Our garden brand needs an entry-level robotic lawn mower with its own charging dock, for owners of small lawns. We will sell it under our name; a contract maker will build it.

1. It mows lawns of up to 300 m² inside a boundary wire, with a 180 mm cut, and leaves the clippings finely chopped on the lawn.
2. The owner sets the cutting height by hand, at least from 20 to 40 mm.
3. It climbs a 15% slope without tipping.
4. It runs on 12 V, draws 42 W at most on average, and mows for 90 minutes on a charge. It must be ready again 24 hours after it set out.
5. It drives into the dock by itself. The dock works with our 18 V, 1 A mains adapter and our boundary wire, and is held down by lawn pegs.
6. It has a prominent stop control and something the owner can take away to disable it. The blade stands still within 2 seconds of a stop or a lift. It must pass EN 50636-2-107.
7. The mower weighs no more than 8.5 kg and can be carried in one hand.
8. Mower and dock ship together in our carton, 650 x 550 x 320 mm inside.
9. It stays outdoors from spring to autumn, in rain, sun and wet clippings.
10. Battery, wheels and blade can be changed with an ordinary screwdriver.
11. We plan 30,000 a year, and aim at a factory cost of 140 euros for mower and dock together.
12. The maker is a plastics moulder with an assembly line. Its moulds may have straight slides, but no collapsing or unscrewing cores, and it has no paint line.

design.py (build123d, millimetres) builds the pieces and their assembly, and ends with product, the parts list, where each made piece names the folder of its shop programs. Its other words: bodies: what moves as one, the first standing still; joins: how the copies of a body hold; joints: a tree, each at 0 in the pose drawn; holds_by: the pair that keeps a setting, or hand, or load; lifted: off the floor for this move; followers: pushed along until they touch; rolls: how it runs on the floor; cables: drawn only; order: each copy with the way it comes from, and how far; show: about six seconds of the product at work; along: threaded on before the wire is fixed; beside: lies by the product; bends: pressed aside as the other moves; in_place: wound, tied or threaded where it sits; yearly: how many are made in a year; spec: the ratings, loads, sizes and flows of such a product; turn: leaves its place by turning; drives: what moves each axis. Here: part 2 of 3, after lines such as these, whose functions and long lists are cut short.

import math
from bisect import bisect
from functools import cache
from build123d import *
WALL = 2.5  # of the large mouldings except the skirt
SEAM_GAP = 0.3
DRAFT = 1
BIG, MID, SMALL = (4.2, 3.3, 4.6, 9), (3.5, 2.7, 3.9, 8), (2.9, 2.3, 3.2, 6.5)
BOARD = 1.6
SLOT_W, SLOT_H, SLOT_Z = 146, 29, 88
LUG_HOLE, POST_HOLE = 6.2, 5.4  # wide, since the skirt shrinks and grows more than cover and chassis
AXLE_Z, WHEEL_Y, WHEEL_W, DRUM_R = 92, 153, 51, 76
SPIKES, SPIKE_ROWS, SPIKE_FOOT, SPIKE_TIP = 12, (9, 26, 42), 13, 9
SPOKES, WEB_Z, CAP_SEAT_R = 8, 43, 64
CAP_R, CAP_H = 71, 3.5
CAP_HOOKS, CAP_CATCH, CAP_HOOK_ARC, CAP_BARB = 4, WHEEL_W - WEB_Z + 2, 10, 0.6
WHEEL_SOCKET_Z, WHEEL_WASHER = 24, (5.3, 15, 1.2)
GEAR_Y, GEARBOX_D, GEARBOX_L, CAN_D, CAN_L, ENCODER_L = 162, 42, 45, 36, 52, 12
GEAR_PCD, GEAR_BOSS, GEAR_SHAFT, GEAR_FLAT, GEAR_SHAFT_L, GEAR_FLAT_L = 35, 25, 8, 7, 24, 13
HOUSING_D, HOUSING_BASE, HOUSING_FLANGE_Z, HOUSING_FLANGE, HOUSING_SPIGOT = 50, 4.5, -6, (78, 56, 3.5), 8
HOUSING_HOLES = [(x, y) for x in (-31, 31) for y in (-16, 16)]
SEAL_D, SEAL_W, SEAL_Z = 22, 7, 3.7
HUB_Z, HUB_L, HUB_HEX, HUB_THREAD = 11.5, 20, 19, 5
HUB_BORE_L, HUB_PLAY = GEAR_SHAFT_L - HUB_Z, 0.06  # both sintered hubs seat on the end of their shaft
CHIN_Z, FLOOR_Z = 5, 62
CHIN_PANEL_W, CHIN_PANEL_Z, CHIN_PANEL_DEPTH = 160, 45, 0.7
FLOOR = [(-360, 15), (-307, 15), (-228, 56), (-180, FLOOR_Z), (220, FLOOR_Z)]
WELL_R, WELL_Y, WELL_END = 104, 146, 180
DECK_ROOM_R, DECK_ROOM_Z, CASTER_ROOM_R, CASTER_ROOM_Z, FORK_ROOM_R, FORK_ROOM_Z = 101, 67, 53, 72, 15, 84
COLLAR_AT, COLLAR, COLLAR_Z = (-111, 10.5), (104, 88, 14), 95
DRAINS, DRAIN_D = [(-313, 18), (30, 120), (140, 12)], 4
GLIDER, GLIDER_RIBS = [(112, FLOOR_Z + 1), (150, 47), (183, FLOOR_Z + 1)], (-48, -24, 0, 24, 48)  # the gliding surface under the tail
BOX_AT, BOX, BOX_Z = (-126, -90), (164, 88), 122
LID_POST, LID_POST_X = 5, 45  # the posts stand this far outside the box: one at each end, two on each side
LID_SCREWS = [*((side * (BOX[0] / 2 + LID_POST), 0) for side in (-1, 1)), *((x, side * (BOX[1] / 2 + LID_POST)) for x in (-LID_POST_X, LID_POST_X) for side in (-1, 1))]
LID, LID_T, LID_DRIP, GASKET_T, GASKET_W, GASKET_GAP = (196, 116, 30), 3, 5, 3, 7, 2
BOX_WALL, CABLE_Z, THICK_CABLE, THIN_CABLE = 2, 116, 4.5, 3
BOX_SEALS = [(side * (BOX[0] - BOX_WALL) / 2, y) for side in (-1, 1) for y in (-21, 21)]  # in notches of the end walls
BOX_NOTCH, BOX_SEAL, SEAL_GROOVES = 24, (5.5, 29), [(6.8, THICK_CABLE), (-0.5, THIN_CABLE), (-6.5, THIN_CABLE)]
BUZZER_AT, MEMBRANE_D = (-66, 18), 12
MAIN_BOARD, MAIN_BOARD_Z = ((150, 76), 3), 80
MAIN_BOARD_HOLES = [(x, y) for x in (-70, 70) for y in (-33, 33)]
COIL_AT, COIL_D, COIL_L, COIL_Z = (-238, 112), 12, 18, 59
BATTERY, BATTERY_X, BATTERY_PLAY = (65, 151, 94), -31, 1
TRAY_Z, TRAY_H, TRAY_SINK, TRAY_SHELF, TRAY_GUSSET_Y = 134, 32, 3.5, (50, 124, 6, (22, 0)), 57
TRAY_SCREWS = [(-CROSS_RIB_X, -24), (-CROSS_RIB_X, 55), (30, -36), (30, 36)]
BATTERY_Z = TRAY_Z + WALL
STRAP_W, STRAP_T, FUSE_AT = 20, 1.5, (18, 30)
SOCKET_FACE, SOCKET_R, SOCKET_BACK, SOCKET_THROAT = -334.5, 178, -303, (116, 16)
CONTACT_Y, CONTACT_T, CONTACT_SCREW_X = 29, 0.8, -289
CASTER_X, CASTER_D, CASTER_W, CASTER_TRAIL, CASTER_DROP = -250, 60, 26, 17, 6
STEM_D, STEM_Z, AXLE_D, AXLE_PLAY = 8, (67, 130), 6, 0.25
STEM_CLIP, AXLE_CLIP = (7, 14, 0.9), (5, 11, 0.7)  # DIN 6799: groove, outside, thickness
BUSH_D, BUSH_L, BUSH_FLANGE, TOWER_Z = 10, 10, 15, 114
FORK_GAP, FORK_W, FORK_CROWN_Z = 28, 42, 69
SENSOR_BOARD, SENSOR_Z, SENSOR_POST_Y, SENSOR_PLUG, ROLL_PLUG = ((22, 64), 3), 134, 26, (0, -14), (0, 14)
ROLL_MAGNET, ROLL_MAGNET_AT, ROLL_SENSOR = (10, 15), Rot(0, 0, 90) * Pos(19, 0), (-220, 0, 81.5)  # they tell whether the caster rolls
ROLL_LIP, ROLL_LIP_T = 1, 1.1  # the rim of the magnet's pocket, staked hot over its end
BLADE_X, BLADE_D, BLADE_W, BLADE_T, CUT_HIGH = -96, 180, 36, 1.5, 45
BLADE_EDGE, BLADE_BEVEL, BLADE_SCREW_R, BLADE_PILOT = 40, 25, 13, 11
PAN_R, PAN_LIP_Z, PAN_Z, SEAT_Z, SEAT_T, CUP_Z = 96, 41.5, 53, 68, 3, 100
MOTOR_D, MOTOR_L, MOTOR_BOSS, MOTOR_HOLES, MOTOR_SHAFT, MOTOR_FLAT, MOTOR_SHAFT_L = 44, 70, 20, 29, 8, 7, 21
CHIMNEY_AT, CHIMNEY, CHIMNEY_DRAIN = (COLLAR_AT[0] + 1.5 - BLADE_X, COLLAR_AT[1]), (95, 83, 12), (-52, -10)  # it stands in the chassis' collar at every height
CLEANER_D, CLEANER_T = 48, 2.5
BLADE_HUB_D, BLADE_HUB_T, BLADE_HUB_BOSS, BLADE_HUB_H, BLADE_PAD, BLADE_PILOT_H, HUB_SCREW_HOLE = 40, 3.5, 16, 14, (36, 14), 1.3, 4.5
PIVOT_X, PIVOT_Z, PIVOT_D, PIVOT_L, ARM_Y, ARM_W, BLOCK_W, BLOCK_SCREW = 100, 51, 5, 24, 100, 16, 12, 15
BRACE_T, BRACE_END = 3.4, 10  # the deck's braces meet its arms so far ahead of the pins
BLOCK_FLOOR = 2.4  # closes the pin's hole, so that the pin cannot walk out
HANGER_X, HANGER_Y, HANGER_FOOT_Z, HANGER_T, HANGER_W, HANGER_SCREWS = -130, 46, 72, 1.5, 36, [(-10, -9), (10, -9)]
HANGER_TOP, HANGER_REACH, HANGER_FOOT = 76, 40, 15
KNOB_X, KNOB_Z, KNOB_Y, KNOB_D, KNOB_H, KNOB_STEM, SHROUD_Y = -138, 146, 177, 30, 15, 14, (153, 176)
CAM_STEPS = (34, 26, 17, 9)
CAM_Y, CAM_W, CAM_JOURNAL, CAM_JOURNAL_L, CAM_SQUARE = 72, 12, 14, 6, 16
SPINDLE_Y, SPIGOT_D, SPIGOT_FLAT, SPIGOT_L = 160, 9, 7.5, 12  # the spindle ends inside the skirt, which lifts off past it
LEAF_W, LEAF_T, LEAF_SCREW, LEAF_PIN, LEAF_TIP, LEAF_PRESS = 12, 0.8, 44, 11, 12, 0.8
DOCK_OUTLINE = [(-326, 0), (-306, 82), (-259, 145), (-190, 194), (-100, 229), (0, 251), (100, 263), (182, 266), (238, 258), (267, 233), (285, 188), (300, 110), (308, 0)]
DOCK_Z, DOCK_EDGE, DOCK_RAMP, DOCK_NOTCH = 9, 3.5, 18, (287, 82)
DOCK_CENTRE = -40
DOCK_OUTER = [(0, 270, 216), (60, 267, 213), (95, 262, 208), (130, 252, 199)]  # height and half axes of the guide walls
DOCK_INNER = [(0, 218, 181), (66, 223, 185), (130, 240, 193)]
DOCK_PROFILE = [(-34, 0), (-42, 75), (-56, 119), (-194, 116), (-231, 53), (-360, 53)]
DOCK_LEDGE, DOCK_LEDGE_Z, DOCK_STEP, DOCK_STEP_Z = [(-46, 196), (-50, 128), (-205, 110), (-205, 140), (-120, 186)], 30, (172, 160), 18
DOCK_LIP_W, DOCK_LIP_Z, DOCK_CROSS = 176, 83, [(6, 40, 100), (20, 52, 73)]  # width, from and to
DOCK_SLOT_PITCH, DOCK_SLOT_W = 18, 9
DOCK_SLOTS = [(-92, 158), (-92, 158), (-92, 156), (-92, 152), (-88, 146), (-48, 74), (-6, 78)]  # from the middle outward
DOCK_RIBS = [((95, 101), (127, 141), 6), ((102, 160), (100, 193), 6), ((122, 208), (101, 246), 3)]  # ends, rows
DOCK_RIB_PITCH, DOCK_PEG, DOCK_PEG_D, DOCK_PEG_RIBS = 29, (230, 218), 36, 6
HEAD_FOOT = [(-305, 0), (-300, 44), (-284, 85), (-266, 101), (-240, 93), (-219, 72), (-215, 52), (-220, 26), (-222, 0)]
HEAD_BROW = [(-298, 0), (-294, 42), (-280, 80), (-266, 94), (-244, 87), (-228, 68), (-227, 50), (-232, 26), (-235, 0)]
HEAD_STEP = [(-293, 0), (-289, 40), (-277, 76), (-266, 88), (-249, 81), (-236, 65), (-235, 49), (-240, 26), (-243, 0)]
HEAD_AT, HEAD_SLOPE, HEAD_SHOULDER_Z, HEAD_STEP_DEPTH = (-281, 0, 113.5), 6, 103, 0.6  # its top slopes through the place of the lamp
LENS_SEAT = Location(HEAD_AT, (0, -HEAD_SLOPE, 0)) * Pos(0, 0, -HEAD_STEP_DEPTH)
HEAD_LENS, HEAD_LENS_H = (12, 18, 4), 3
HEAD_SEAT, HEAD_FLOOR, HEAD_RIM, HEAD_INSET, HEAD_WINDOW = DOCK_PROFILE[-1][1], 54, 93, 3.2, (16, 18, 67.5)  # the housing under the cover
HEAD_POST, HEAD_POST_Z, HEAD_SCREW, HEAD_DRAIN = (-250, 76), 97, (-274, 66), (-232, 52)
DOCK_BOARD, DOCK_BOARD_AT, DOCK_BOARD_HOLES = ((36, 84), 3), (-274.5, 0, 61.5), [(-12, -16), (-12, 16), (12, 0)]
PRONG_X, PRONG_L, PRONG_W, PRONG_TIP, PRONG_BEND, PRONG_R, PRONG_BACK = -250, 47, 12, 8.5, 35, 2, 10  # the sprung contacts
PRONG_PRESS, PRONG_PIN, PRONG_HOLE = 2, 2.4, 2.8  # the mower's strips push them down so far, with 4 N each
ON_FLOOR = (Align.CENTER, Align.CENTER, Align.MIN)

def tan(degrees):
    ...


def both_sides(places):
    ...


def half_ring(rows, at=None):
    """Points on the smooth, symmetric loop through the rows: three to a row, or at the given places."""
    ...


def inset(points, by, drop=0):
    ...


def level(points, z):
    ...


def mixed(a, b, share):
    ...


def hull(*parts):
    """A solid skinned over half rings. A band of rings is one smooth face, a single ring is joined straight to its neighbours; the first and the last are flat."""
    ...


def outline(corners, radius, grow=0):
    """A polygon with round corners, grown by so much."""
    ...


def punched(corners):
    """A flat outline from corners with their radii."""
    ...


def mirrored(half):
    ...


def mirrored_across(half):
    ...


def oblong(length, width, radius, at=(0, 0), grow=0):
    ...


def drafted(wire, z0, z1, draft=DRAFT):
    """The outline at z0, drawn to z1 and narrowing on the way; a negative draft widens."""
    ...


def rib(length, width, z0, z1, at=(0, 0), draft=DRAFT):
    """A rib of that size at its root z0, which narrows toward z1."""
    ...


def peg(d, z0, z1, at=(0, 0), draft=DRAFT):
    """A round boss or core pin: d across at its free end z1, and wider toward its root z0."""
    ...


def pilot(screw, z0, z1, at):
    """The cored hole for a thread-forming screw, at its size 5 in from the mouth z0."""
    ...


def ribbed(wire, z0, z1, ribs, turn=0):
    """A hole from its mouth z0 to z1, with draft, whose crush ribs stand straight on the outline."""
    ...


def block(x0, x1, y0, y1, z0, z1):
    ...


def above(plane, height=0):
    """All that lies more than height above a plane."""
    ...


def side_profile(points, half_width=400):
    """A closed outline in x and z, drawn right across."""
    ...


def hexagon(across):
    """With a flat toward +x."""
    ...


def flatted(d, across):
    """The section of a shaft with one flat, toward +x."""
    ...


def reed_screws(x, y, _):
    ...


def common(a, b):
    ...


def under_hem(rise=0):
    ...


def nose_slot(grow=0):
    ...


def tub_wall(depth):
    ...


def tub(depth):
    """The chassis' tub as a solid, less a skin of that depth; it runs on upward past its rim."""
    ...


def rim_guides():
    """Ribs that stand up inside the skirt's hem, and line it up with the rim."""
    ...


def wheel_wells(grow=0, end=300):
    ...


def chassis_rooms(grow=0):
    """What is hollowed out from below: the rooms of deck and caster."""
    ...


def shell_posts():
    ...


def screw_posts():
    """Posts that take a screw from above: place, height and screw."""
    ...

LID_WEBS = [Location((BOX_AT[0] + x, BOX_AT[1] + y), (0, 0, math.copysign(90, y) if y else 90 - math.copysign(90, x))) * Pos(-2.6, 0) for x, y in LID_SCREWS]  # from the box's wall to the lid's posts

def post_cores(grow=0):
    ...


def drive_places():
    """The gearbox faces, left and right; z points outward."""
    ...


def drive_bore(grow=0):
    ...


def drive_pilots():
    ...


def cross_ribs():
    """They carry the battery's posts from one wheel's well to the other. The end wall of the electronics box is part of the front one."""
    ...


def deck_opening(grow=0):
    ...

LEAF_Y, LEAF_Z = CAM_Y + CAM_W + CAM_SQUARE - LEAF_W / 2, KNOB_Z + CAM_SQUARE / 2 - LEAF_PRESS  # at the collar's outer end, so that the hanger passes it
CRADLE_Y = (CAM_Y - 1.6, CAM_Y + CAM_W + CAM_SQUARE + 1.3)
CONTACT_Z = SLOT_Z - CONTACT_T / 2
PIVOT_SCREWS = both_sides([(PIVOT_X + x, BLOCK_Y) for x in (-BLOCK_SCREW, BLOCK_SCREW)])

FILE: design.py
def make_chassis():
    box_x, box_y = BOX_AT
    board_bosses = [(box_x + x, box_y + y) for x, y in MAIN_BOARD_HOLES]
    contact_bosses = both_sides([(CONTACT_SCREW_X, CONTACT_Y)])
    with BuildPart() as inside:
        add([*chassis_rooms(WALL), *wheel_wells(WALL, WELL_END)])
        add([peg(15, 0, z, (x, y), 0.7) for x, y, z in shell_posts()])
        add([peg(10, 0, z, (x, y), 0.7) for x, y, z, _ in screw_posts()])
        add(drafted(oblong(*COLLAR, COLLAR_AT, WALL), 40, COLLAR_Z, 0.7))
        add(drafted(oblong(*BOX, 7, BOX_AT), BOX_Z, 30, -0.55).cut(drafted(oblong(*BOX, 7, BOX_AT, -BOX_WALL), BOX_Z + 1, 29, 0.55)))  # electronics box
        add([rib(8, BOX_NOTCH, BOX_Z + 1, 2 * CABLE_Z - BOX_Z, (box_x + x, box_y + y)) for x, y in BOX_SEALS], mode=Mode.SUBTRACT)
        add(rim_guides())
        add(cross_ribs())
        add([place * rib(8, 11.6, 30, BOX_Z - 11.5, draft=0.7) for place in LID_WEBS])
        add(rib(7, 3.4, FLOOR_Z, COLLAR_Z, (box_x + LID_POST_X, COLLAR_AT[1] - COLLAR[1] / 2 - WALL - 0.4), 0.7))  # joins a post to the collar
        for x, y in TRAY_SCREWS:  # gussets of the battery's posts
            add([rib(3, 32, 55, TRAY_Z - 25, (x, y), 0.6), rib(22, 3, 55, COLLAR_Z - 3, (x + math.copysign(9, x), y), 0.6)])
        add([peg(SMALL[3], 30, MAIN_BOARD_Z, at) for at in board_bosses])
        add([peg(SMALL[3], CASTER_ROOM_Z, ROLL_SENSOR[2], at) for at in reed_screws(*ROLL_SENSOR)])
        add([peg(MID[3], 70, CONTACT_Z - WALL, at) for at in contact_bosses])
        add([peg(MID[3], 50, FLOOR_Z + 14, at) for at in PIVOT_SCREWS])
        add([peg(COIL_D + 3.5, 30, COIL_Z + 12, at) for at in both_sides([COIL_AT])])
        add(peg(BUSH_D + 5, FORK_ROOM_Z, TOWER_Z, (CASTER_X, 0)))
        add([rib(2.2, 2 * SENSOR_POST_Y - 8, 70, TOWER_Z - 6, (CASTER_X, 0), 0.6), rib(30, 2.2, FORK_ROOM_Z, TOWER_Z - 6, (CASTER_X, 0), 0.6)])
        for y, way in zip(CRADLE_Y, (-1, 1)):  # cradles of the height cam
            add(rib(30, 3.9, 50, KNOB_Z + 5, (KNOB_X, y + way * 0.3), 0.55))
            add([rib(3.4, 10, 50, KNOB_Z - 14, (KNOB_X + x, y + way * 4), 0.55) for x in (-13, 13)])
        add(rib(16, 3.6, 50, LEAF_Z, (KNOB_X - LEAF_SCREW - LEAF_PIN + 2, LEAF_Y), 0.5))
        add(rib(3, 1.6, LEAF_Z, LEAF_Z + 2, (KNOB_X - LEAF_SCREW - LEAF_PIN, LEAF_Y)))
        add(tub(WALL / 2), mode=Mode.INTERSECT)
    with BuildPart() as chassis:
        add(common(tub(0), under_hem(-SEAM_GAP)))
        add(tub(WALL), mode=Mode.SUBTRACT)
        add(inside.part)
        add([*chassis_rooms(), *wheel_wells(), *post_cores(), deck_opening(), nose_slot(SEAM_GAP)], mode=Mode.SUBTRACT)
        add(rib(120, CHIN_PANEL_W, CHIN_Z + 1, CHIN_PANEL_Z, (FLOOR[1][0], 0), 3).cut(tub_wall(CHIN_PANEL_DEPTH)), mode=Mode.SUBTRACT)  # the shallow panel in the chin
        with BuildSketch(Plane.XZ):
            with BuildLine():
                ThreePointArc(*GLIDER)
                Line(GLIDER[-1], GLIDER[0])
            make_face()
        runner = common(extrude(amount=WALL, both=True, mode=Mode.PRIVATE), rib(100, 2.2, FLOOR_Z + 1, 40, (GLIDER[1][0], 0)))
        add([Pos(0, y) * runner for y in GLIDER_RIBS])
        add([peg(DRAIN_D, FLOOR_Z + WALL, 0, at, 0) for at in both_sides(DRAINS)], mode=Mode.SUBTRACT)
        for place in drive_places():
            add(place * peg(HOUSING_D + 5, WELL_Y - GEAR_Y - 1.2, HOUSING_FLANGE_Z))
            add([place * peg(BIG[3], WELL_Y - GEAR_Y - 1.2, HOUSING_FLANGE_Z, at) for at in HOUSING_HOLES])
            add([place * hole for hole in (drive_bore(), *drive_pilots())], mode=Mode.SUBTRACT)
        add([peg(POST_HOLE, z + 1, z - 4, (x, y), 0) for x, y, z in shell_posts()], mode=Mode.SUBTRACT)
        add([peg(screw[1], z, z - 13.5, (x, y), 0.5) for x, y, z, screw in screw_posts()], mode=Mode.SUBTRACT)
        add([pilot(SMALL, MAIN_BOARD_Z, 3 + (DECK_ROOM_Z if math.dist(at, (BLADE_X, 0)) < DECK_ROOM_R else FLOOR_Z), at) for at in board_bosses], mode=Mode.SUBTRACT)
        add([pilot(SMALL, ROLL_SENSOR[2], CASTER_ROOM_Z + 2, at) for at in reed_screws(*ROLL_SENSOR)], mode=Mode.SUBTRACT)
        add([peg(MID[1], CONTACT_Z - WALL, CASTER_ROOM_Z + 2, at, 0.5) for at in contact_bosses], mode=Mode.SUBTRACT)
        add([peg(MID[1], FLOOR_Z, FLOOR_Z + 12, at, 0.5) for at in PIVOT_SCREWS], mode=Mode.SUBTRACT)
        add([peg(COIL_D + 0.25, COIL_Z + 13, COIL_Z, at, 0.5) for at in both_sides([COIL_AT])], mode=Mode.SUBTRACT)
        add(peg(BUSH_D, TOWER_Z, FORK_ROOM_Z - 1, (CASTER_X, 0), 0), mode=Mode.SUBTRACT)
        with BuildSketch(Plane.XZ.offset(-CRADLE_Y[0] + 5)):
            with Locations((KNOB_X, KNOB_Z)):
                Circle(CAM_JOURNAL / 2 + 0.1)
                Polygon((-CAM_JOURNAL / 2 - 0.1, 0), (CAM_JOURNAL / 2 + 0.1, 0), (CAM_JOURNAL / 2 + 0.5, 6), (-CAM_JOURNAL / 2 - 0.5, 6), align=None)
        extrude(amount=CRADLE_Y[0] - CRADLE_Y[1] - 10, mode=Mode.SUBTRACT)
    return chassis.part


def lid_notch():
    """The lid keeps clear of the wheel's well."""
    return block(-WELL_R - WALL - 1 - BOX_AT[0], 200, -100, WALL - WELL_Y - BOX_AT[1], -LID_DRIP, LID_T)


def make_electronics_lid():
    with BuildPart() as lid:
        with BuildSketch(Plane.XY.offset(-LID_DRIP)):
            RectangleRounded(*LID)
        extrude(amount=LID_DRIP + LID_T, taper=2)
        fillet(lid.edges().group_by(Axis.Z)[-1], 2)
        add(drafted(oblong(*LID, grow=-2), -LID_DRIP, 0, 2), mode=Mode.SUBTRACT)
        add([rib(2, BOX[1] - 14, 0, -6, (x, 0)) for x in (-24, 0, 24)])
        add(rib(48, 2, 0, -6))
        add(lid_notch(), mode=Mode.SUBTRACT)
        with Locations(*LID_SCREWS):
            Hole(MID[2] / 2)
        with Locations(BUZZER_AT):
            Hole(MEMBRANE_D / 4)  # for sound, and for the box to breathe
    return lid.part


GASKET, GASKET_WINDOW = [size + GASKET_W - 4 for size in BOX], (*(size - GASKET_W - 4 for size in BOX), 3)
GASKET_NOTCH = [(0, 6), (2, 2.5), (2, -2.5), (0, -6)]  # round a post: depth, and place along the edge
GASKET_QUARTER = [*((GASKET[0] / 2 - deep, y, 1) for deep, y in GASKET_NOTCH[1::-1]), (GASKET[0] / 2, GASKET[1] / 2, 8), *((LID_POST_X + x, GASKET[1] / 2 - deep, 1) for deep, x in GASKET_NOTCH)]
GASKET_OUTLINE = mirrored(mirrored_across(GASKET_QUARTER)[::-1])


def make_lid_gasket():
    with BuildPart() as gasket:
        with BuildSketch():
            add(punched(GASKET_OUTLINE))
            RectangleRounded(*GASKET_WINDOW, mode=Mode.SUBTRACT)
        extrude(amount=GASKET_T)
    return gasket.part


def seal_grooves():
    return [Location((0, y, 0), (0, 90, 0)) * peg(0.9 * d, -20, 20, draft=0) for y, d in SEAL_GROOVES]


def make_cable_seal():
    """Half of a split grommet. Finished cables are laid on one half and covered with the other, so that the lid lifts off with every plug in place."""
    height = BOX_Z - CABLE_Z
    with BuildPart() as seal:
        add(rib(*BOX_SEAL, 0, -height))
        add([rib(BOX_WALL - 0.1, 6, -height, 0, (0, side * (BOX_NOTCH / 2 + 3.6))) for side in (-1, 1)], mode=Mode.SUBTRACT)
        add(seal_grooves(), mode=Mode.SUBTRACT)
    return seal.part


ENCODER_Y = GEAR_Y - GEARBOX_L - CAN_L - ENCODER_L / 2


def make_battery_tray():
    """It bridges the gear motors; its shelf carries the fuse."""
    room, top, at = [size + 2 * BATTERY_PLAY for size in BATTERY[:2]], TRAY_Z + TRAY_H, (BATTERY_X, 0)
    back, toe = BATTERY_X + room[0] / 2 + 1, TRAY_SHELF[3][0] + TRAY_SHELF[0] / 2 - 7
    with BuildPart() as tray:
        add(drafted(oblong(*room, 3, at, WALL + 0.3), TRAY_Z, top, 0.7))
        add(drafted(oblong(*TRAY_SHELF), TRAY_Z, BATTERY_Z))
        slope = side_profile([(back, TRAY_Z + 1), (back, top - 3), (toe, BATTERY_Z + 2), (toe, TRAY_Z + 1)])
        add([common(slope, rib(120, 2.4, TRAY_Z, top, (back, y), 0.6)) for y in (-TRAY_GUSSET_Y, TRAY_GUSSET_Y)])
        add([*(peg(12.5, TRAY_Z, TRAY_Z - TRAY_SINK, screw) for screw in TRAY_SCREWS), peg(MID[3], TRAY_Z, TRAY_Z - 10, FUSE_AT)])
        add(drafted(oblong(*room, 3, at), BATTERY_Z, top + 1, -0.7), mode=Mode.SUBTRACT)
        add([drafted(oblong(STRAP_W + 2, 20, 0.5, notch), TRAY_Z, top + 1, -1) for notch in both_sides([(BATTERY_X, BATTERY[1] / 2 + 10)])], mode=Mode.SUBTRACT)
        add([peg(MID[3], BATTERY_Z + 1, BATTERY_Z - TRAY_SINK, screw) for screw in TRAY_SCREWS], mode=Mode.SUBTRACT)
        add([peg(MID[2], TRAY_Z, TRAY_Z - TRAY_SINK, screw, 0) for screw in TRAY_SCREWS], mode=Mode.SUBTRACT)
        add(pilot(MID, BATTERY_Z, TRAY_Z - 10, FUSE_AT), mode=Mode.SUBTRACT)
    return tray.part


def socket_ring(width, height, depth, flat=False):
    """An oval in the nose's slot, depth behind the curved face."""
    r, reach = height / 2, (width - height) / 2
    edge = [*((reach * k / 5, -r) for k in range(5)), *((reach + r * math.sin(a), -r * math.cos(a)) for a in (math.pi * k / 10 for k in range(11))), *((reach * k / 5, r) for k in range(4, -1, -1))]
    return [Vector(SOCKET_FACE + depth + (0 if flat else y * y / (2 * SOCKET_R)), y, SLOT_Z + z) for y, z in edge]


def socket_mouth(grow=0):
    width, height = (size + 2 * grow for size in SOCKET_THROAT)
    back = SOCKET_BACK - SOCKET_FACE - WALL + grow
    face = socket_ring(SLOT_W + 6, SLOT_H + 6, 0.9 + grow), socket_ring(SLOT_W - 3.6 + grow, SLOT_H - 3.6 + grow, grow)
    return hull(socket_ring(SLOT_W + 8, SLOT_H + 8, -30, True), *face, socket_ring(width, height, 9 + grow / 2), socket_ring(width - 1.5, height - 1.5, back, True))


def contact_slits():
    return [block(SOCKET_BACK - 5, SOCKET_BACK + 0.5, y - 5.3, y + 5.3, CONTACT_Z, CONTACT_Z + CONTACT_T + 0.4) for y in (-CONTACT_Y, CONTACT_Y)]


def make_charging_socket():
    width, height = (size + 2 * WALL for size in SOCKET_THROAT)
    with BuildPart() as socket:
        add(hull(socket_ring(SLOT_W - 0.4, SLOT_H - 0.4, -3, True), socket_ring(SLOT_W - 0.4, SLOT_H - 0.4, 3),
                 socket_ring(width, height, 11.5), socket_ring(width, height, SOCKET_BACK - SOCKET_FACE, True)))
        add([above(Location((SOCKET_BACK, 0, CONTACT_Z), (0, 90 + way * DRAFT, 0))) for way in (-1, 1)], mode=Mode.SUBTRACT)
        add([drafted(oblong(23, 14, 3, (CONTACT_SCREW_X - 4.5, y)), CONTACT_Z - WALL, CONTACT_Z) for y in (-CONTACT_Y, CONTACT_Y)])  # shelves
        divider = Location((SOCKET_BACK, 0, SLOT_Z), (0, -90, 0)) * rib(SLOT_H, 3.4, 0, SOCKET_BACK - SOCKET_FACE - 9)
        add(socket_mouth().cut(divider), mode=Mode.SUBTRACT)
        add(contact_slits(), mode=Mode.SUBTRACT)
        with Locations(*both_sides([(CONTACT_SCREW_X, CONTACT_Y)])):
            Hole(MID[2] / 2, 200)
    return socket.part


CONTACT_NECK = SOCKET_BACK - WALL - 0.5 - CONTACT_SCREW_X
CONTACT_HALF = [(CONTACT_NECK - 10, 22, 4), (CONTACT_NECK, 22, 1), (CONTACT_NECK, 5, 0.4), (8, 5, 1), (8, 2.4, 0.4), (16, 2.4, 0.8)]  # ends in a 4.8 mm tab


def make_charging_contact():
    with BuildPart() as contact:
        with BuildSketch():
            add(punched(mirrored(CONTACT_HALF)))
            Circle(MID[2] / 2, mode=Mode.SUBTRACT)
        extrude(amount=CONTACT_T)
    return contact.part


# ---------------------------------------------------------------- wheels and their drives

SECTOR = 360 / SPIKES / len(SPIKE_ROWS)


def sectors():
    """Each spike has a sector of the drum to itself, so that the wheel draws straight: its turn and height."""
    return [(Rot(0, 0, k * SECTOR), SPIKE_ROWS[k % len(SPIKE_ROWS)]) for k in range(SPIKES * len(SPIKE_ROWS))]


def make_spike():
    """Along x; it is hollow, and open on the inboard side."""
    root, foot, tip, wall = DRUM_R - 1, SPIKE_FOOT / 2, SPIKE_TIP / 2, 2.2
    with BuildPart() as spike:
        with Locations(Location((root, 0, 0), (0, 90, 0))):
            Cone(foot, tip, AXLE_Z - root, align=ON_FLOOR)
        fillet(spike.edges().group_by(Axis.X)[-1], 1.8)
        with BuildSketch(Plane.XY.offset(-foot)):
            Polygon(*((x, y) for x, y, _ in mirrored([(root - 1, foot - wall, 0), (AXLE_Z - wall, tip - wall + 0.2, 0)])), align=None)
        extrude(amount=foot + 2, taper=3, mode=Mode.SUBTRACT)
    return spike.part


def make_wheel():
    mouth, floor, boss = WHEEL_SOCKET_Z, WEB_Z - WALL, HUB_HEX + 2 * WALL + 0.3
    rim, lip = DRUM_R - WALL - 0.3, WHEEL_W - WALL
    spike, treads = make_spike(), {}
    for z in SPIKE_ROWS:
        with BuildPart() as tread:
            with BuildSketch(Plane.XZ.rotated((0, 0, -SECTOR / 2))):
                Polygon((rim + 1, 0), (DRUM_R + 1, 0), (DRUM_R + 1, WHEEL_W - 2.5), (DRUM_R - 1.5, WHEEL_W), (rim + 1, WHEEL_W), align=None)
            revolve(axis=Axis.Z, revolution_arc=SECTOR)
            for lean in (-0.6, 0.6):  # draft both ways from the spike
                with Locations(Location((0, 0, z), (0, lean, 0)) * Rot(0, 0, 180)):
                    Cylinder(DRUM_R, 3 * WHEEL_W, mode=Mode.INTERSECT)
            add(Pos(0, 0, z) * spike)
        treads[z] = tread.part
    with BuildPart() as spokes:
        with BuildSketch(Plane.XZ):
            Polygon((8, mouth + 1), (17, mouth + 1), (rim + 1, 9), (rim + 1, lip + 1), (CAP_SEAT_R + 1.2, lip + 1), (CAP_SEAT_R + 1.2, WEB_Z), (8, WEB_Z), align=None)
        revolve(axis=Axis.Z)
        add(Part() + [Rot(0, 0, (k + 0.5) * 360 / SPOKES) * rib(DRUM_R, 2.4, WHEEL_W, 5, (DRUM_R / 2 + 5, 0), 0.6) for k in range(SPOKES)], mode=Mode.INTERSECT)
    with BuildPart() as wheel:
        with BuildSketch(Plane.XZ):
            Polygon((rim + 0.5, 0), (rim + 1.2, 0), (rim + 1.2, WHEEL_W), (CAP_SEAT_R + 1, WHEEL_W), (CAP_SEAT_R + 0.12, WHEEL_W - 1.5),
                    (CAP_SEAT_R, WHEEL_W - CAP_CATCH), (CAP_SEAT_R + 2, WHEEL_W - CAP_CATCH), (CAP_SEAT_R + 2.15, lip), (rim, lip), align=None)
            Polygon((0, WEB_Z - 2), (CAP_SEAT_R - 4, WEB_Z - 2), (CAP_SEAT_R - 4, WEB_Z), (0, WEB_Z), align=None)
        revolve(axis=Axis.Z)
        add(spokes.part)
        add([turn * treads[z] for turn, z in sectors()])
        add(drafted(hexagon(boss + 0.3), WEB_Z, mouth, 0.6))
        add([ribbed(hexagon(HUB_HEX - 0.08), mouth, floor, 12, 15), drafted(hexagon(HUB_HEX + 1.4), mouth, mouth + 1, 30)], mode=Mode.SUBTRACT)  # two crush ribs on each flat of the hub
        Hole(WHEEL_WASHER[0] / 2 + 0.1)
    return wheel.part


def make_wheel_cap():
    r, catch = CAP_SEAT_R - 0.1, -CAP_CATCH - 0.1
    with BuildPart() as cap:
        with BuildSketch(Plane.XZ):
            Polygon((0, 1), (r - 2, 1), (r - 1.5, 0), (CAP_R, 0), (CAP_R - 0.1, 1.5), (CAP_R - 2.5, CAP_H - 0.6), (CAP_R - 7, CAP_H), (0, CAP_H), align=None)
        revolve(axis=Axis.Z)
        with BuildSketch(Plane.XY.offset(CAP_H)):  # the shallow pattern of its face
            Circle(54)
            Circle(40, mode=Mode.SUBTRACT)
            with PolarLocations(47, 3):
                Rectangle(22, 34, mode=Mode.SUBTRACT)
            Circle(17)
        extrude(amount=-0.6, mode=Mode.SUBTRACT)
        for k in range(CAP_HOOKS):  # hooks between the spokes, whose ramps let the cap be prised off
            with BuildSketch(Plane.XZ.rotated((0, 0, k * 360 / CAP_HOOKS - CAP_HOOK_ARC / 2))):
                Polygon((r - 1.5, 0), (r - 1.3, catch - 2.6), (r - 0.3, catch - 2.6), (r + CAP_BARB, catch - 0.7), (r + CAP_BARB, catch - 0.3), (r, catch), (r, 0), align=None)
            revolve(axis=Axis.Z, revolution_arc=CAP_HOOK_ARC)
    return cap.part


GEAR_SCREWS = [(place.position.X, place.position.Y) for place in PolarLocations(GEAR_PCD / 2, 4, 45)]


def make_drive_housing():
    """A cup that carries the gearbox inside the wheel, so that the wheel sits on the gearbox's own shaft and bearings."""
    r, flange, end = HOUSING_D / 2, HOUSING_FLANGE_Z, SEAL_Z + SEAL_W
    with BuildPart() as housing:
        with BuildSketch(Plane.XY.offset(flange)):
            RectangleRounded(*HOUSING_FLANGE[:2], 8)
        extrude(amount=HOUSING_FLANGE[2], taper=2)
        add([peg(2 * r - 0.45, flange, flange - HOUSING_SPIGOT, draft=1.4), peg(2 * r - 0.6, flange, HOUSING_BASE, draft=1.4), peg(SEAL_D + 4.5, HOUSING_BASE, end)])
        chamfer(housing.edges().group_by(Axis.Z)[0], 0.6)
        add(peg(GEARBOX_D + 2, flange - HOUSING_SPIGOT, 0, draft=1.4), mode=Mode.SUBTRACT)
        with BuildSketch(Plane.XZ):
            Polygon((0, 0), (GEAR_BOSS / 2 + 0.4, 0), (GEAR_BOSS / 2 + 0.1, 0.4), (GEAR_BOSS / 2 + 0.05, SEAL_Z - 1), (SEAL_D / 2 - 2, SEAL_Z - 1), (SEAL_D / 2 - 2, SEAL_Z),
                    (SEAL_D / 2 - 0.08, SEAL_Z), (SEAL_D / 2, end - 0.5), (SEAL_D / 2 + 0.4, end), (0, end), align=None)
        revolve(axis=Axis.Z, mode=Mode.SUBTRACT)
        with PolarLocations(GEAR_PCD / 2, 4, 45):
            Hole(2.2)
        with Locations(*HOUSING_HOLES):
            Hole(BIG[2] / 2)
    return housing.part


def hub_bore(d, across):
    return flatted(d + HUB_PLAY, across + HUB_PLAY)


def hub_section():
    wire = hexagon(HUB_HEX)
    return Face(wire.fillet_2d(1.5, wire.vertices()))


def make_wheel_hub():
    """A sintered hexagon. A set screw on the shaft's flat takes up its play, and the wheel's screw goes into its end."""
    with BuildPart() as hub:
        with BuildSketch():
            add(hub_section())
        extrude(amount=HUB_L)
        with BuildSketch():
            add(hub_bore(GEAR_SHAFT, GEAR_FLAT))
        extrude(amount=HUB_BORE_L, mode=Mode.SUBTRACT)
        Hole(HUB_THREAD / 2)
        with Locations(Location((0, 0, HUB_BORE_L / 2), (0, 90, 0))):
            Cylinder(HUB_THREAD / 2, HUB_HEX, align=ON_FLOOR, mode=Mode.SUBTRACT)
    return hub.part


# ---------------------------------------------------------------- caster

FORK_TOP = FORK_ROOM_Z - 1
STEM_GROOVE_Z = TOWER_Z + 1 + CASTER_DROP
AXLE_HALF = FORK_W / 2 - 3.5
FORK_SIDE = [(-14, FORK_CROWN_Z), (-14.5, 58), (CASTER_TRAIL - 9, CASTER_D / 2 - 7), (CASTER_TRAIL + 9.5, CASTER_D / 2 - 7), (CASTER_TRAIL + 9, FORK_CROWN_Z - 10), (CASTER_TRAIL + 2, FORK_CROWN_Z)]


def fork_room():
    return rib(120, FORK_GAP + 0.6, CASTER_D / 2 - 8, FORK_CROWN_Z - 4, draft=0.6)


def make_caster_fork():
    """A hood over the wheel, whose cheeks run down and back to the axle."""
    axle = CASTER_D / 2
    with BuildPart() as fork:
        with BuildSketch(Plane.XZ):
            Polygon(*FORK_SIDE, align=None)
        extrude(amount=FORK_W, both=True)
        add(rib(90, 2 * AXLE_HALF + 0.2, axle - 8, FORK_CROWN_Z + 1, draft=0.6), mode=Mode.INTERSECT)
        add(fork_room(), mode=Mode.SUBTRACT)
        add(peg(STEM_D + 7, FORK_CROWN_Z, FORK_TOP))
        add([rib(2.4, 23, FORK_CROWN_Z, FORK_TOP - 6), rib(23, 2.4, FORK_CROWN_Z, FORK_TOP - 6)])
        add(make_caster_stem(), mode=Mode.SUBTRACT)  # it is moulded over the stem
        with Locations(Location((CASTER_TRAIL, 0, axle), (90, 0, 0))):
            Cylinder((AXLE_D + AXLE_PLAY) / 2, FORK_W, mode=Mode.SUBTRACT)
    return fork.part


def make_caster_wheel(staked=True):
    r, w, bore, seat = CASTER_D / 2, CASTER_W / 2, ROLL_MAGNET[0] - 0.09, -ROLL_MAGNET[1] / 2
    with BuildPart() as wheel:
        with BuildSketch(Plane.XZ):
            Polygon((AXLE_D / 2 + 0.15, 0), (r, 0), (r - 0.3, w - 4), (r - 0.8, w - 1), (r - 1.6, w), (r - 2.6, w), (r - 2.9, 1.25), (6.6, 1.25), (6.2, w + 0.7),
                    (AXLE_D / 2 + 0.3, w + 0.7), align=None)
        revolve(axis=Axis.Z)
        add([Rot(0, 0, 60 * k) * rib(r - 7.5, 2, 1, w - 3, (r / 2 + 1.7, 0)) for k in range(6)])
        add(ROLL_MAGNET_AT * peg(ROLL_MAGNET[0] + 3.4, 0, 1.7 - seat))
        mirror(about=Plane.XY)
        add([ROLL_MAGNET_AT * peg(bore, -seat if staked else w, seat + 3, draft=0.55), ROLL_MAGNET_AT * peg(bore, seat + 3, seat, draft=0)], mode=Mode.SUBTRACT)  # the magnet is pressed to the floor
        if staked:
            add([ROLL_MAGNET_AT * peg(ROLL_MAGNET[0] - 2 * ROLL_LIP, 0, w, draft=0), ROLL_MAGNET_AT * peg(ROLL_MAGNET[0] + 4, ROLL_LIP_T - seat, w, draft=0)], mode=Mode.SUBTRACT)
    return wheel.part


def grooved(d, start, end, groove, clip):
    """The outline of a pin with the groove of an E-clip."""
    r, floor, past = d / 2, clip[0] / 2, groove + clip[2] + 0.05
    return [(r - 0.5, start), (r, start + 0.5), (r, groove), (floor, groove), (floor, past), (r, past), (r, end - 0.5), (r - 0.5, end)]


STEM_PROFILE = grooved(STEM_D - 0.04, *STEM_Z, STEM_GROOVE_Z, STEM_CLIP)
STEM_PROFILE[2:2] = [(STEM_D / 2 - 0.02 - deep, STEM_Z[0] + z) for deep, z in ((0, 6), (0.5, 6), (0.5, 9), (0, 9))]  # anchors it in the fork
AXLE_PROFILE = [(5, -AXLE_HALF - 2), (5, -AXLE_HALF), (AXLE_D / 2, -AXLE_HALF), *grooved(AXLE_D, 0, AXLE_HALF + 3.5, AXLE_HALF + 0.3, AXLE_CLIP)[2:]]


def turned(profile):
    with BuildPart() as piece:
        with BuildSketch(Plane.XZ):
            Polygon((0, profile[0][1]), *profile, (0, profile[-1][1]), align=None)
        revolve(axis=Axis.Z)
    return piece.part


def make_caster_stem():
    return turned(STEM_PROFILE)


def make_caster_axle():
    return turned(AXLE_PROFILE)


# ---------------------------------------------------------------- cutting deck

PIVOT = PIVOT_X - BLADE_X  # behind the blade's axis
HANGER_BOSSES = [(HANGER_X - BLADE_X + x, HANGER_Y + y) for x, y in HANGER_SCREWS]

def deck_arms(grow=0):
    y0, y1 = ARM_Y - ARM_W / 2, ARM_Y + ARM_W / 2
    right = [(10, 60), (70, 60), (112, y0), (PIVOT + 6, y0), (PIVOT + 6, y1), (95, y1), (10, 88)]
    return [outline([(x, side * y) for x, y in right][::side], 3, grow) for side in (-1, 1)]


def deck_braces():
    """From the back of the pan to the end of each arm. The deck hangs on one side, and they keep it from twisting."""
    x, reach, spread = PAN_R - WALL, PIVOT - BRACE_END - PAN_R + WALL, ARM_Y - ARM_W / 2 + WALL / 2
    length, angle = math.hypot(reach, spread), math.degrees(math.atan2(spread, reach))
    return [Location((x, 0, 0), (0, 0, side * angle)) * rib(length, BRACE_T, PAN_LIP_Z, PAN_Z + WALL, (length / 2, 0)) for side in (-1, 1)]


def pivot_holes():
    return [Location((PIVOT, side * (ARM_Y - ARM_W / 2 + 1), PIVOT_Z), (-90 * side, 0, 0)) * peg(PIVOT_D - 0.06, 0, 60, draft=0) for side in (-1, 1)]


def make_cutting_deck():
    top, can = PAN_Z + WALL, MOTOR_D / 2
    with BuildPart() as deck:
        add([drafted(arm, PAN_LIP_Z, top) for arm in deck_arms()])
        add(peg(2 * PAN_R - 1, PAN_LIP_Z, top, draft=2))
        add(deck_braces())
        ends = rib(20, 300, PAN_Z + 1, PAN_LIP_Z - 1, (PIVOT + 5, 0)), peg(2 * PAN_R - 1.6, PAN_Z + 1, PAN_LIP_Z - 1)
        add([drafted(arm, PAN_LIP_Z, PAN_Z).cut(*ends) for arm in deck_arms(-WALL)], mode=Mode.SUBTRACT)
        add(drafted(oblong(*CHIMNEY, CHIMNEY_AT), top, CUP_Z, 0.6).cut(drafted(oblong(*CHIMNEY, CHIMNEY_AT, -WALL), top, CUP_Z, -0.6)))  # keeps clippings out of the hull
        add(peg(2 * can + 9, top, SEAT_Z + SEAT_T))
        add(peg(2 * can + 6, SEAT_Z + SEAT_T, CUP_Z))
        add([peg(MID[3], top, HANGER_FOOT_Z, at) for at in HANGER_BOSSES])
        wall_y = CHIMNEY_AT[1] + (CHIMNEY[1] - WALL) / 2
        add([rib(2, wall_y - y, top, HANGER_FOOT_Z - 1, (x, (wall_y + y) / 2), 0.6) for x, y in HANGER_BOSSES])  # they tie the bosses to the chimney
        add([peg(2 * (PAN_R - WALL) - 1, PAN_LIP_Z, PAN_Z, draft=2), peg(2 * can + 4, PAN_Z, SEAT_Z), peg(2 * can + 1, CUP_Z, SEAT_Z + SEAT_T)], mode=Mode.SUBTRACT)
        add([peg(MID[1], HANGER_FOOT_Z, top + 1, at, 0.5) for at in HANGER_BOSSES], mode=Mode.SUBTRACT)
        add([rib(6.4, ARM_W - 2 * WALL, PAN_LIP_Z, PIVOT_Z - PIVOT_D, at) for at in both_sides([(PIVOT + 0.4, ARM_Y)])], mode=Mode.SUBTRACT)
        add([*pivot_holes(), peg(DRAIN_D, top, PAN_Z, CHIMNEY_DRAIN, 0)], mode=Mode.SUBTRACT)
        with Locations((0, 0, SEAT_Z)):
            Cylinder(MOTOR_BOSS / 2 + 0.05, SEAT_T, align=ON_FLOOR, mode=Mode.SUBTRACT)
            with PolarLocations(MOTOR_HOLES / 2, 2):
                Cylinder(2.25, SEAT_T, align=ON_FLOOR, mode=Mode.SUBTRACT)
    return deck.part


def pivot_bore():
    return Location((0, 0, PIVOT_Z - FLOOR_Z), (-90, 0, 0)) * peg(PIVOT_D + 0.2, -30, BLOCK_W / 2 - BLOCK_FLOOR, draft=0.5)


def make_pivot_block():
    drop = FLOOR_Z - PIVOT_Z
    with BuildPart() as bearing:
        with BuildSketch():
            RectangleRounded(2 * BLOCK_SCREW + 10, BLOCK_W, 3)
        extrude(amount=-WALL, taper=DRAFT)
        with BuildSketch():
            RectangleRounded(12, BLOCK_W, 1)
        extrude(amount=-drop - 5.5, taper=DRAFT)
        add(rib(7, BLOCK_W - 5, 0, -drop + 5), mode=Mode.SUBTRACT)
        add(pivot_bore(), mode=Mode.SUBTRACT)
        with Locations((-BLOCK_SCREW, 0), (BLOCK_SCREW, 0)):
            Hole(MID[2] / 2)
    return bearing.part


HANGER_RISE = KNOB_Z + CAM_STEPS[0] - HANGER_FOOT_Z
HANGER_PLAN = mirrored_across([(HANGER_W / 2, -HANGER_FOOT, 2), (HANGER_W / 2, 10, 2), (HANGER_TOP / 2, 10, 2), (HANGER_TOP / 2, HANGER_REACH, 3)])


def make_deck_hanger():
    """A Z of strip: its foot is screwed to the deck, and its top lies on the cam."""
    t = HANGER_T
    with BuildPart() as hanger:
        with BuildSketch(Plane.YZ) as section:
            Polygon((-HANGER_FOOT, 0), (t, 0), (t, HANGER_RISE), (HANGER_REACH, HANGER_RISE), (HANGER_REACH, HANGER_RISE + t), (0, HANGER_RISE + t), (0, t), (-HANGER_FOOT, t), align=None)
            for y, z, radius in ((0, t, t), (t, HANGER_RISE, t), (t, 0, 2 * t), (0, HANGER_RISE + t, 2 * t)):
                fillet(section.vertices().filter_by(lambda v: abs(v.X - y) + abs(v.Y - z) < 1e-6), radius)
        extrude(amount=HANGER_TOP / 2, both=True)
        with BuildSketch(Plane.XY.offset(-1)):
            add(punched(HANGER_PLAN))
            with Locations(*HANGER_SCREWS):
                Circle(MID[2] / 2, mode=Mode.SUBTRACT)
        extrude(amount=HANGER_RISE + 5, mode=Mode.INTERSECT)
    return hanger.part


def cam_outline(grow=0):
    top, rear, bottom, front = CAM_STEPS
    return outline([(-front, -top), (rear, -top), (rear, bottom), (-front, bottom)], 4, grow)


def make_height_cam():
    """Four flats at four distances from the axis. The square collar takes the detent spring, and the hollow spindle ends in a flatted spigot for the knob."""
    square, end = CAM_W + CAM_SQUARE, SPINDLE_Y - CAM_Y
    shoulder = end - SPIGOT_L
    with BuildPart() as cam:
        add(drafted(cam_outline(), 0, CAM_W, 0.6))
        add(drafted(cam_outline(-WALL), 0, CAM_W - WALL), mode=Mode.SUBTRACT)
        add(drafted(oblong(CAM_SQUARE, CAM_SQUARE, 2), CAM_W, square, 0.6))
        add([peg(CAM_JOURNAL + 0.4, CAM_W - 1, 0), peg(CAM_JOURNAL - 0.2, 0, -CAM_JOURNAL_L, draft=0.6), peg(CAM_JOURNAL - 1, square, shoulder, draft=0.55)])
        add([rib(2, CAM_STEPS[0] - 6, CAM_W - 1, 1, (0, -CAM_STEPS[0] / 2 - 1.8)), rib(CAM_STEPS[1] - 6, 2, CAM_W - 1, 1, (CAM_STEPS[1] / 2 + 1.8, 0))])
        add(drafted(flatted(SPIGOT_D, SPIGOT_FLAT).wire(), shoulder, end, 0.55))
        chamfer(cam.edges().group_by(Axis.Z)[-1], 0.6)
        add([peg(CAM_JOURNAL - 6, -CAM_JOURNAL_L, shoulder - WALL, draft=0.55), pilot(SMALL, end, shoulder - WALL, (0, 0))], mode=Mode.SUBTRACT)
    return cam.part


KNOB_SEAT = SPINDLE_Y - KNOB_Y + WALL  # of its screw


def make_height_knob():
    floor = SPINDLE_Y - KNOB_Y
    mouth = floor - SPIGOT_L + 0.5
    with BuildPart() as knob:
        with BuildSketch():
            Circle(KNOB_D / 2)
        extrude(amount=3.5, taper=4)
        with BuildSketch(Plane.XY.offset(3)):
            RectangleRounded(KNOB_D - 3, 14, 5)
        with BuildSketch(Plane.XY.offset(KNOB_H)):
            RectangleRounded(KNOB_D - 7, 11, 3.5)
        loft()
        fillet(knob.edges().group_by(Axis.Z)[-1], 1)
        add(peg(KNOB_STEM - 0.6, 0, mouth, draft=0.55))
        add([rib(3.2, 6.6, 0, KNOB_H - 2.2, (x, 0), 1.5) for x in (-8.9, 8.9)], mode=Mode.SUBTRACT)
        add(drafted(flatted(SPIGOT_D + 0.14, SPIGOT_FLAT + 0.14).wire(), mouth, floor, 0.55), mode=Mode.SUBTRACT)
        add([peg(7, KNOB_H, KNOB_SEAT, draft=0.55), peg(SMALL[2], KNOB_SEAT, floor, draft=0)], mode=Mode.SUBTRACT)
    return knob.part


LEAF_OUTLINE, LEAF_SLOT = mirrored([(-LEAF_PIN - 5, LEAF_W / 2, 2), (LEAF_SCREW + LEAF_TIP, LEAF_W / 2, 2)]), (4.8, 1.9)


def make_detent_spring():
    with BuildPart() as leaf:
        with BuildSketch():
            add(punched(LEAF_OUTLINE))
            Circle(MID[2] / 2, mode=Mode.SUBTRACT)
            with Locations((-LEAF_PIN, 0)):
                SlotOverall(*LEAF_SLOT, mode=Mode.SUBTRACT)
        extrude(amount=LEAF_T)
    return leaf.part


BLADE_SCREWS, BLADE_HOLE = [(-BLADE_SCREW_R, 0), (BLADE_SCREW_R, 0)], HUB_THREAD + 0.5
BLADE_L = round(math.sqrt(BLADE_D ** 2 - BLADE_W ** 2) + 0.5)  # its corners sweep the cutting circle


def make_blade():
    with BuildPart() as blade:
        with BuildSketch():
            RectangleRounded(BLADE_L, BLADE_W, 1)
            Circle(BLADE_PILOT / 2 + 0.1, mode=Mode.SUBTRACT)
            with Locations(*BLADE_SCREWS):
                Circle(BLADE_HOLE / 2, mode=Mode.SUBTRACT)
        extrude(amount=BLADE_T)
        for turn in (0, 180):  # the leading edges are ground from above
            with BuildSketch(Plane.YZ.rotated((0, 0, turn)).offset(BLADE_D / 2 - BLADE_EDGE)):
                Polygon((BLADE_W / 2, 0), (BLADE_W / 2, BLADE_T), (BLADE_W / 2 - BLADE_T / tan(BLADE_BEVEL), BLADE_T), align=None)
            extrude(amount=BLADE_EDGE, mode=Mode.SUBTRACT)
    return blade.part


def make_mulch_cleaner():
    """It turns with the blade, square to it, and sweeps clippings off the deck."""
    reach = BLADE_D / 2 - 4
    with BuildPart() as cleaner:
        with BuildSketch():
            Circle(CLEANER_D / 2)
            SlotOverall(2 * reach, 14, rotation=90)
            SlotOverall(*(size + 0.3 for size in BLADE_PAD), mode=Mode.SUBTRACT)
        extrude(amount=CLEANER_T)
        add([rib(2, reach - 30, CLEANER_T, PAN_Z - CUT_HIGH - BLADE_T - 1.2, (0, side * (reach / 2 + 12)), 2) for side in (-1, 1)])
    return cleaner.part


MOTOR_Z, BLADE_HUB_Z = SEAT_Z + SEAT_T, CUT_HIGH + BLADE_T + CLEANER_T
BLADE_HUB_FLOOR = MOTOR_Z - MOTOR_SHAFT_L - BLADE_HUB_Z


def make_blade_hub():
    """A sintered flange, screwed against the end of the motor's shaft. Its pad drives the cleaner and reaches through it, so that the blade is screwed to metal."""
    with BuildPart() as hub:
        Cylinder(BLADE_HUB_D / 2, BLADE_HUB_T, align=ON_FLOOR)
        Cylinder(BLADE_HUB_BOSS / 2, BLADE_HUB_H, align=ON_FLOOR)
        with BuildSketch():
            SlotOverall(*BLADE_PAD)
        extrude(amount=-CLEANER_T)
        add(peg(BLADE_PILOT - 0.25, -CLEANER_T, -CLEANER_T - BLADE_PILOT_H, draft=6))
        with BuildSketch(Plane.XY.offset(BLADE_HUB_FLOOR)):
            add(hub_bore(MOTOR_SHAFT, MOTOR_FLAT))
        extrude(amount=BLADE_HUB_H, mode=Mode.SUBTRACT)
        Hole(HUB_SCREW_HOLE / 2)
        with Locations(*BLADE_SCREWS):
            Hole(HUB_THREAD / 2)
    return hub.part


# ---------------------------------------------------------------- dock

def dock_oval(z, a, b):
    return Wire([Pos(DOCK_CENTRE, 0, z) * Edge.make_ellipse(a, b, start_angle=start, end_angle=start + 180) for start in (0, 180)])


def dock_walls(depth):
    """The guide walls as solids, less a skin of that depth."""
    outer = Solid.make_loft([dock_oval(z - 2, a - depth, b - depth) for z, a, b in DOCK_OUTER])
    inner = Solid.make_loft([dock_oval(z - 3 if not z else z, a + depth, b + depth) for z, a, b in DOCK_INNER], True)
    profile = outline([(DOCK_PROFILE[0][0] + 3, -30), *DOCK_PROFILE[1:], (DOCK_PROFILE[-1][0], -30)], 14, -depth)
    return common(outer, Solid.extrude(Face(Location((0, 400, 0), (90, 0, 0)) * profile), (0, -800, 0))).cut(inner)


def dock_ledges(depth):
    ledges = [drafted(outline([(x, side * y) for x, y in DOCK_LEDGE][::side], 9, -depth), -1, DOCK_LEDGE_Z - depth, 8) for side in (-1, 1)]
    a, b = DOCK_STEP
    step = Solid.make_loft([dock_oval(-1.5, a + 65 - depth, b + 35 - depth), dock_oval(DOCK_STEP_Z - depth, a + 64 - depth, b + 34 - depth)], True)
    room = Solid.make_loft([dock_oval(-2, a - 6 + depth, b - 6 + depth), dock_oval(DOCK_STEP_Z + 2, a + depth, b + depth)], True)
    return [*ledges, common(step.cut(room), block(-400, DOCK_LEDGE[-1][0] - depth, -300, 300, -5, 50))]


def dock_plate(depth):
    edge = inset(half_ring(DOCK_OUTLINE), depth)
    notch_x, notch_y = DOCK_NOTCH
    plate = hull(level(edge, -1 - depth), level(inset(edge, 0.1), DOCK_EDGE - depth), level(inset(edge, DOCK_RAMP), DOCK_Z - depth))
    notch = drafted(outline([(notch_x, -notch_y + 10), (notch_x + 60, -notch_y - 30), (notch_x + 60, notch_y + 30), (notch_x, notch_y - 10)], 4, depth), -5, DOCK_Z + 1, -10)
    return plate.cut(notch, *(peg(DOCK_PEG_D - 3 + 2 * depth, DOCK_Z + 1, WALL - depth - 0.01 * bool(depth), at, 10) for at in both_sides([DOCK_PEG])))


def dock_body(depth):
    return dock_plate(depth).fuse(dock_walls(depth), *dock_ledges(depth))


def dock_cross():
    return [Location((-360, 0, (z0 + z1) / 2), (0, 90, 0)) * rib(z1 - z0, width + 1.8, 0, 61, draft=1) for width, z0, z1 in DOCK_CROSS]


def dock_slots():
    rows = [(k * side * DOCK_SLOT_PITCH, ends) for k, ends in enumerate(DOCK_SLOTS) for side in ((-1, 1) if k else (1,))]
    return [drafted(oblong(x1 - x0, DOCK_SLOT_W, DOCK_SLOT_W / 2 - 0.5, ((x0 + x1) / 2, y)), DOCK_Z + 0.5, DOCK_Z - WALL - 0.5, 3) for y, (x0, x1) in rows]


def make_dock_base():
    _, a, b = DOCK_OUTER[1]
    with BuildPart() as dock:
        add(dock_body(0))
        lip = Solid.make_loft([dock_oval(45, a + 0.5, b + 0.5), dock_oval(DOCK_LIP_Z, a - 1.5, b - 1.5)], True).cut(
            Solid.make_loft([dock_oval(44, a - 3.5, b - 3.5), dock_oval(DOCK_LIP_Z + 1, a - 3.1, b - 3.1)], True))
        add(common(lip, rib(120, DOCK_LIP_W, DOCK_PROFILE[-1][1] - 1, DOCK_LIP_Z + 1, (-320, 0))))
        add(dock_body(WALL), mode=Mode.SUBTRACT)
        add([rib(length, 2, DOCK_Z - 1, 0, (x, y)) for x, y, length in ((105, -130, 250), (105, 130, 250), (80, -176, 200), (80, 176, 200), (100, -226, 160), (100, 226, 160))])  # feet
        add([rib(2, width, DOCK_Z - 1, 0, (x, 0)) for x, width in ((-110, 190), (175, 258), (235, 258))])
        for (x0, y0), (x1, y1), rows in DOCK_RIBS:  # ribs for the wheels to grip
            grip = drafted(oblong(math.hypot(x1 - x0, y1 - y0) + 4, 4, 1.8), DOCK_Z - 1, DOCK_Z + 3, 10)
            turn = math.degrees(math.atan2(y1 - y0, x1 - x0))
            add([Location(((x0 + x1) / 2 + k * DOCK_RIB_PITCH, side * (y0 + y1) / 2), (0, 0, side * turn)) * grip for k in range(rows) for side in (-1, 1)])
        add([Location(at, (0, 0, k * 360 / DOCK_PEG_RIBS)) * rib(5, 2, WALL - 0.5, DOCK_Z - 0.5, (DOCK_PEG_D / 2 - 2, 0), 3) for at in both_sides([DOCK_PEG]) for k in range(DOCK_PEG_RIBS)])  # they centre a peg's head
        add(rib(40, DOCK_CROSS[0][0] - 0.4, DOCK_CROSS[0][1] + 1, DOCK_Z, (DOCK_OUTLINE[0][0] + 6, 0), 0.6).cut(dock_walls(1)), mode=Mode.SUBTRACT)  # the wires' groove
        add([*dock_slots(), *dock_cross(), block(-400, 400, -300, 300, -10, 0)], mode=Mode.SUBTRACT)
        with Locations(*both_sides([DOCK_PEG])):
            Hole(9)
        with Locations(*both_sides([HEAD_SCREW])):
            Hole(MID[2] / 2)
    return dock.part


PRONGS = both_sides([(PRONG_X, CONTACT_Y)])
PRONG_Z = DOCK_Z + CONTACT_Z + PRONG_PRESS - CONTACT_T
DOCK_BOARD_SCREWS = [(DOCK_BOARD_AT[0] + x, y) for x, y in DOCK_BOARD_HOLES]


def head_tub(depth):
    """The head's housing as a solid, less a skin of that depth."""
    foot = half_ring(HEAD_FOOT)
    return hull(level(inset(foot, HEAD_INSET + 0.7 + depth), HEAD_FLOOR + depth), level(inset(foot, HEAD_INSET + depth), HEAD_RIM + depth))


def head_cores(grow=0):
    return [*(peg(7.5 + 2 * grow, HEAD_FLOOR - 1, HEAD_POST_Z - WALL + grow, at, 0.7) for at in both_sides([HEAD_POST])),
            *(peg(5.5 + 2 * grow, HEAD_FLOOR - 1, PRONG_Z - 16 + grow, at, 0.7) for at in PRONGS)]


def head_window():
    """Behind the base's cross, for the plug of the adapter's cord and the boundary wire."""
    height, width, z = HEAD_WINDOW
    return Location((-360, 0, z), (0, 90, 0)) * rib(height + 2, width + 2, 0, 62)


def make_head_housing():
    with BuildPart() as housing:
        add(head_tub(0))
        add(head_tub(WALL), mode=Mode.SUBTRACT)
        add([*(peg(12, HEAD_FLOOR + 1, HEAD_POST_Z, at, 0.7) for at in both_sides([HEAD_POST])), *(peg(10, HEAD_FLOOR + 1, PRONG_Z, at, 0.7) for at in PRONGS)])
        add([*(peg(MID[3], HEAD_FLOOR + 1, HEAD_FLOOR + 12, at) for at in both_sides([HEAD_SCREW])), *(peg(SMALL[3], HEAD_FLOOR + 1, DOCK_BOARD_AT[2], at) for at in DOCK_BOARD_SCREWS)])
        add([rib(22, 2, HEAD_FLOOR, HEAD_SEAT, at).fuse(peg(MID[3], HEAD_FLOOR, HEAD_SEAT, at)) for at in both_sides([HEAD_SCREW])])  # feet
        add([*head_cores(), head_window()], mode=Mode.SUBTRACT)
        add([*(peg(MID[1], PRONG_Z, PRONG_Z - 13.5, at, 0.5) for at in PRONGS), *(pilot(SMALL, DOCK_BOARD_AT[2], HEAD_FLOOR, at) for at in DOCK_BOARD_SCREWS)], mode=Mode.SUBTRACT)
        add([pilot(MID, HEAD_SEAT, HEAD_FLOOR + 12, at) for at in both_sides([HEAD_SCREW])], mode=Mode.SUBTRACT)
        with Locations(*both_sides([HEAD_POST])):
            Hole(MID[2] / 2, 200)
        with Locations(*both_sides([HEAD_DRAIN])):
            Hole(DRAIN_D / 2, 200)
    return housing.part


def on_head(points, drop=0):
    return [Vector(p.X, p.Y, HEAD_AT[2] + (p.X - HEAD_AT[0]) * tan(HEAD_SLOPE) - drop) for p in points]


@cache
def head_dome(depth):
    """The head's cover as a solid, less a skin of that depth; it runs on downward past its foot."""
    foot, brow = half_ring(HEAD_FOOT), half_ring(HEAD_BROW)
    shoulder, top = level(inset(foot, 0.4 + depth), HEAD_SHOULDER_Z - 0.4 * depth), on_head(inset(brow, 0.4 * depth), depth)
    bulge = [Vector(p.X, p.Y, q.Z) for p, q in zip(mixed(shoulder, top, 0.36), mixed(shoulder, top, 0.64))]
    return hull(level(inset(foot, depth), DOCK_LIP_Z + SEAM_GAP - depth), [shoulder, bulge, top])


def prong_notches():
    return [rib(30, PRONG_W + 3.5, DOCK_LIP_Z - 1, PRONG_Z + CONTACT_T + 1, (HEAD_FOOT[-1][0], y), 3.2) for _, y in PRONGS]


def lens_spigot(grow=0):
    """It tapers more than the cover's top slopes, so that its hole draws straight."""
    return Solid.make_loft([Pos(0, 0, -depth) * oblong(*HEAD_LENS, grow=grow - 1.5 - depth * tan(HEAD_SLOPE + 1)) for depth in (0, 3)], True)


def make_head_cover():
    step = half_ring(HEAD_STEP)
    with BuildPart() as cover:
        add(head_dome(0))
        add([head_dome(WALL), *prong_notches()], mode=Mode.SUBTRACT)
        add([common(peg(MID[3], 130, HEAD_POST_Z, at, 0.6), head_dome(WALL / 2)) for at in both_sides([HEAD_POST])])
        add([pilot(MID, HEAD_POST_Z, HEAD_POST_Z + 16.5, at) for at in both_sides([HEAD_POST])], mode=Mode.SUBTRACT)
        add([hull(on_head(step, HEAD_STEP_DEPTH), on_head(inset(step, -0.6), -0.6)), LENS_SEAT * lens_spigot(0.1)], mode=Mode.SUBTRACT)
    return cover.part


def make_head_lens():
    with BuildPart() as lens:
        add(drafted(oblong(*HEAD_LENS), 0, HEAD_LENS_H, 5))
        fillet(lens.edges().group_by(Axis.Z)[-1], 1.5)
        add(lens_spigot())
        add(drafted(oblong(*HEAD_LENS, grow=-3.3), -3, HEAD_LENS_H - 1.6, 3), mode=Mode.SUBTRACT)
    return lens.part


PRONG_LEG = PRONG_Z - PRONG_R - DOCK_BOARD_AT[2] - BOARD  # down to the shoulder that stands on the board
PRONG_HALF = [(-PRONG_BACK - PRONG_LEG - 3, PRONG_PIN / 2, 0.6), (-PRONG_BACK - PRONG_LEG, PRONG_PIN / 2, 0.3), (-PRONG_BACK - PRONG_LEG, PRONG_W / 2, 1), (PRONG_L + PRONG_TIP, PRONG_W / 2, 2)]
PRONG_FOLDS = [(PRONG_L, PRONG_BEND), (-PRONG_BACK, -90)]


def make_dock_contact():
    """A leaf that runs under the mower's strip. Its tip is bent down as a ramp, and its tail as a leg that is soldered into the board."""
    with BuildPart() as prong:
        with BuildSketch():
            add(punched(mirrored(PRONG_HALF)))
            Circle(MID[2] / 2, mode=Mode.SUBTRACT)
        extrude(amount=CONTACT_T)
        for x, angle in PRONG_FOLDS:
            fold, knee = Plane((x, 0, 0), z_dir=(angle, 0, 0)), Axis((x, 0, -PRONG_R), (0, angle, 0))
            end = split(bisect_by=fold, mode=Mode.PRIVATE)
            split(bisect_by=fold, keep=Keep.BOTTOM)
            revolve(prong.faces().sort_by(Axis(fold.origin, fold.z_dir))[-1], knee, abs(angle))
            add(end.rotate(knee, abs(angle)))
    return prong.part


# ---------------------------------------------------------------- bought parts

def make_screw(d, length, head_d, head_h, point):
    """A pan head whose cross recess has straight sides."""
    with BuildPart() as screw:
        with BuildSketch(Plane.XZ):
            Polygon((0, -length), (d / 2 - point / 2, -length), (d / 2, -length + point), (d / 2, 0), (head_d / 2, 0), (head_d / 2, head_h * 0.5), (head_d * 0.32, head_h), (0, head_h), align=None)
        revolve(axis=Axis.Z)
        with BuildSketch(Plane.XY.offset(head_h)):
            Rectangle(d * 0.9, d * 0.2)
            Rectangle(d * 0.2, d * 0.9)
        extrude(amount=-head_h * 0.6, mode=Mode.SUBTRACT)
    return screw.part


def make_tapping_screw(size, length):
    d = size[0]
    return make_screw(d, length, round(1.9 * d, 1), 0.83 * d, 0.8 * d)


def make_ring(bore, d, width):
    with BuildPart() as part:
        Cylinder(d / 2, width, align=ON_FLOOR)
        Hole(bore / 2)
    return part.part
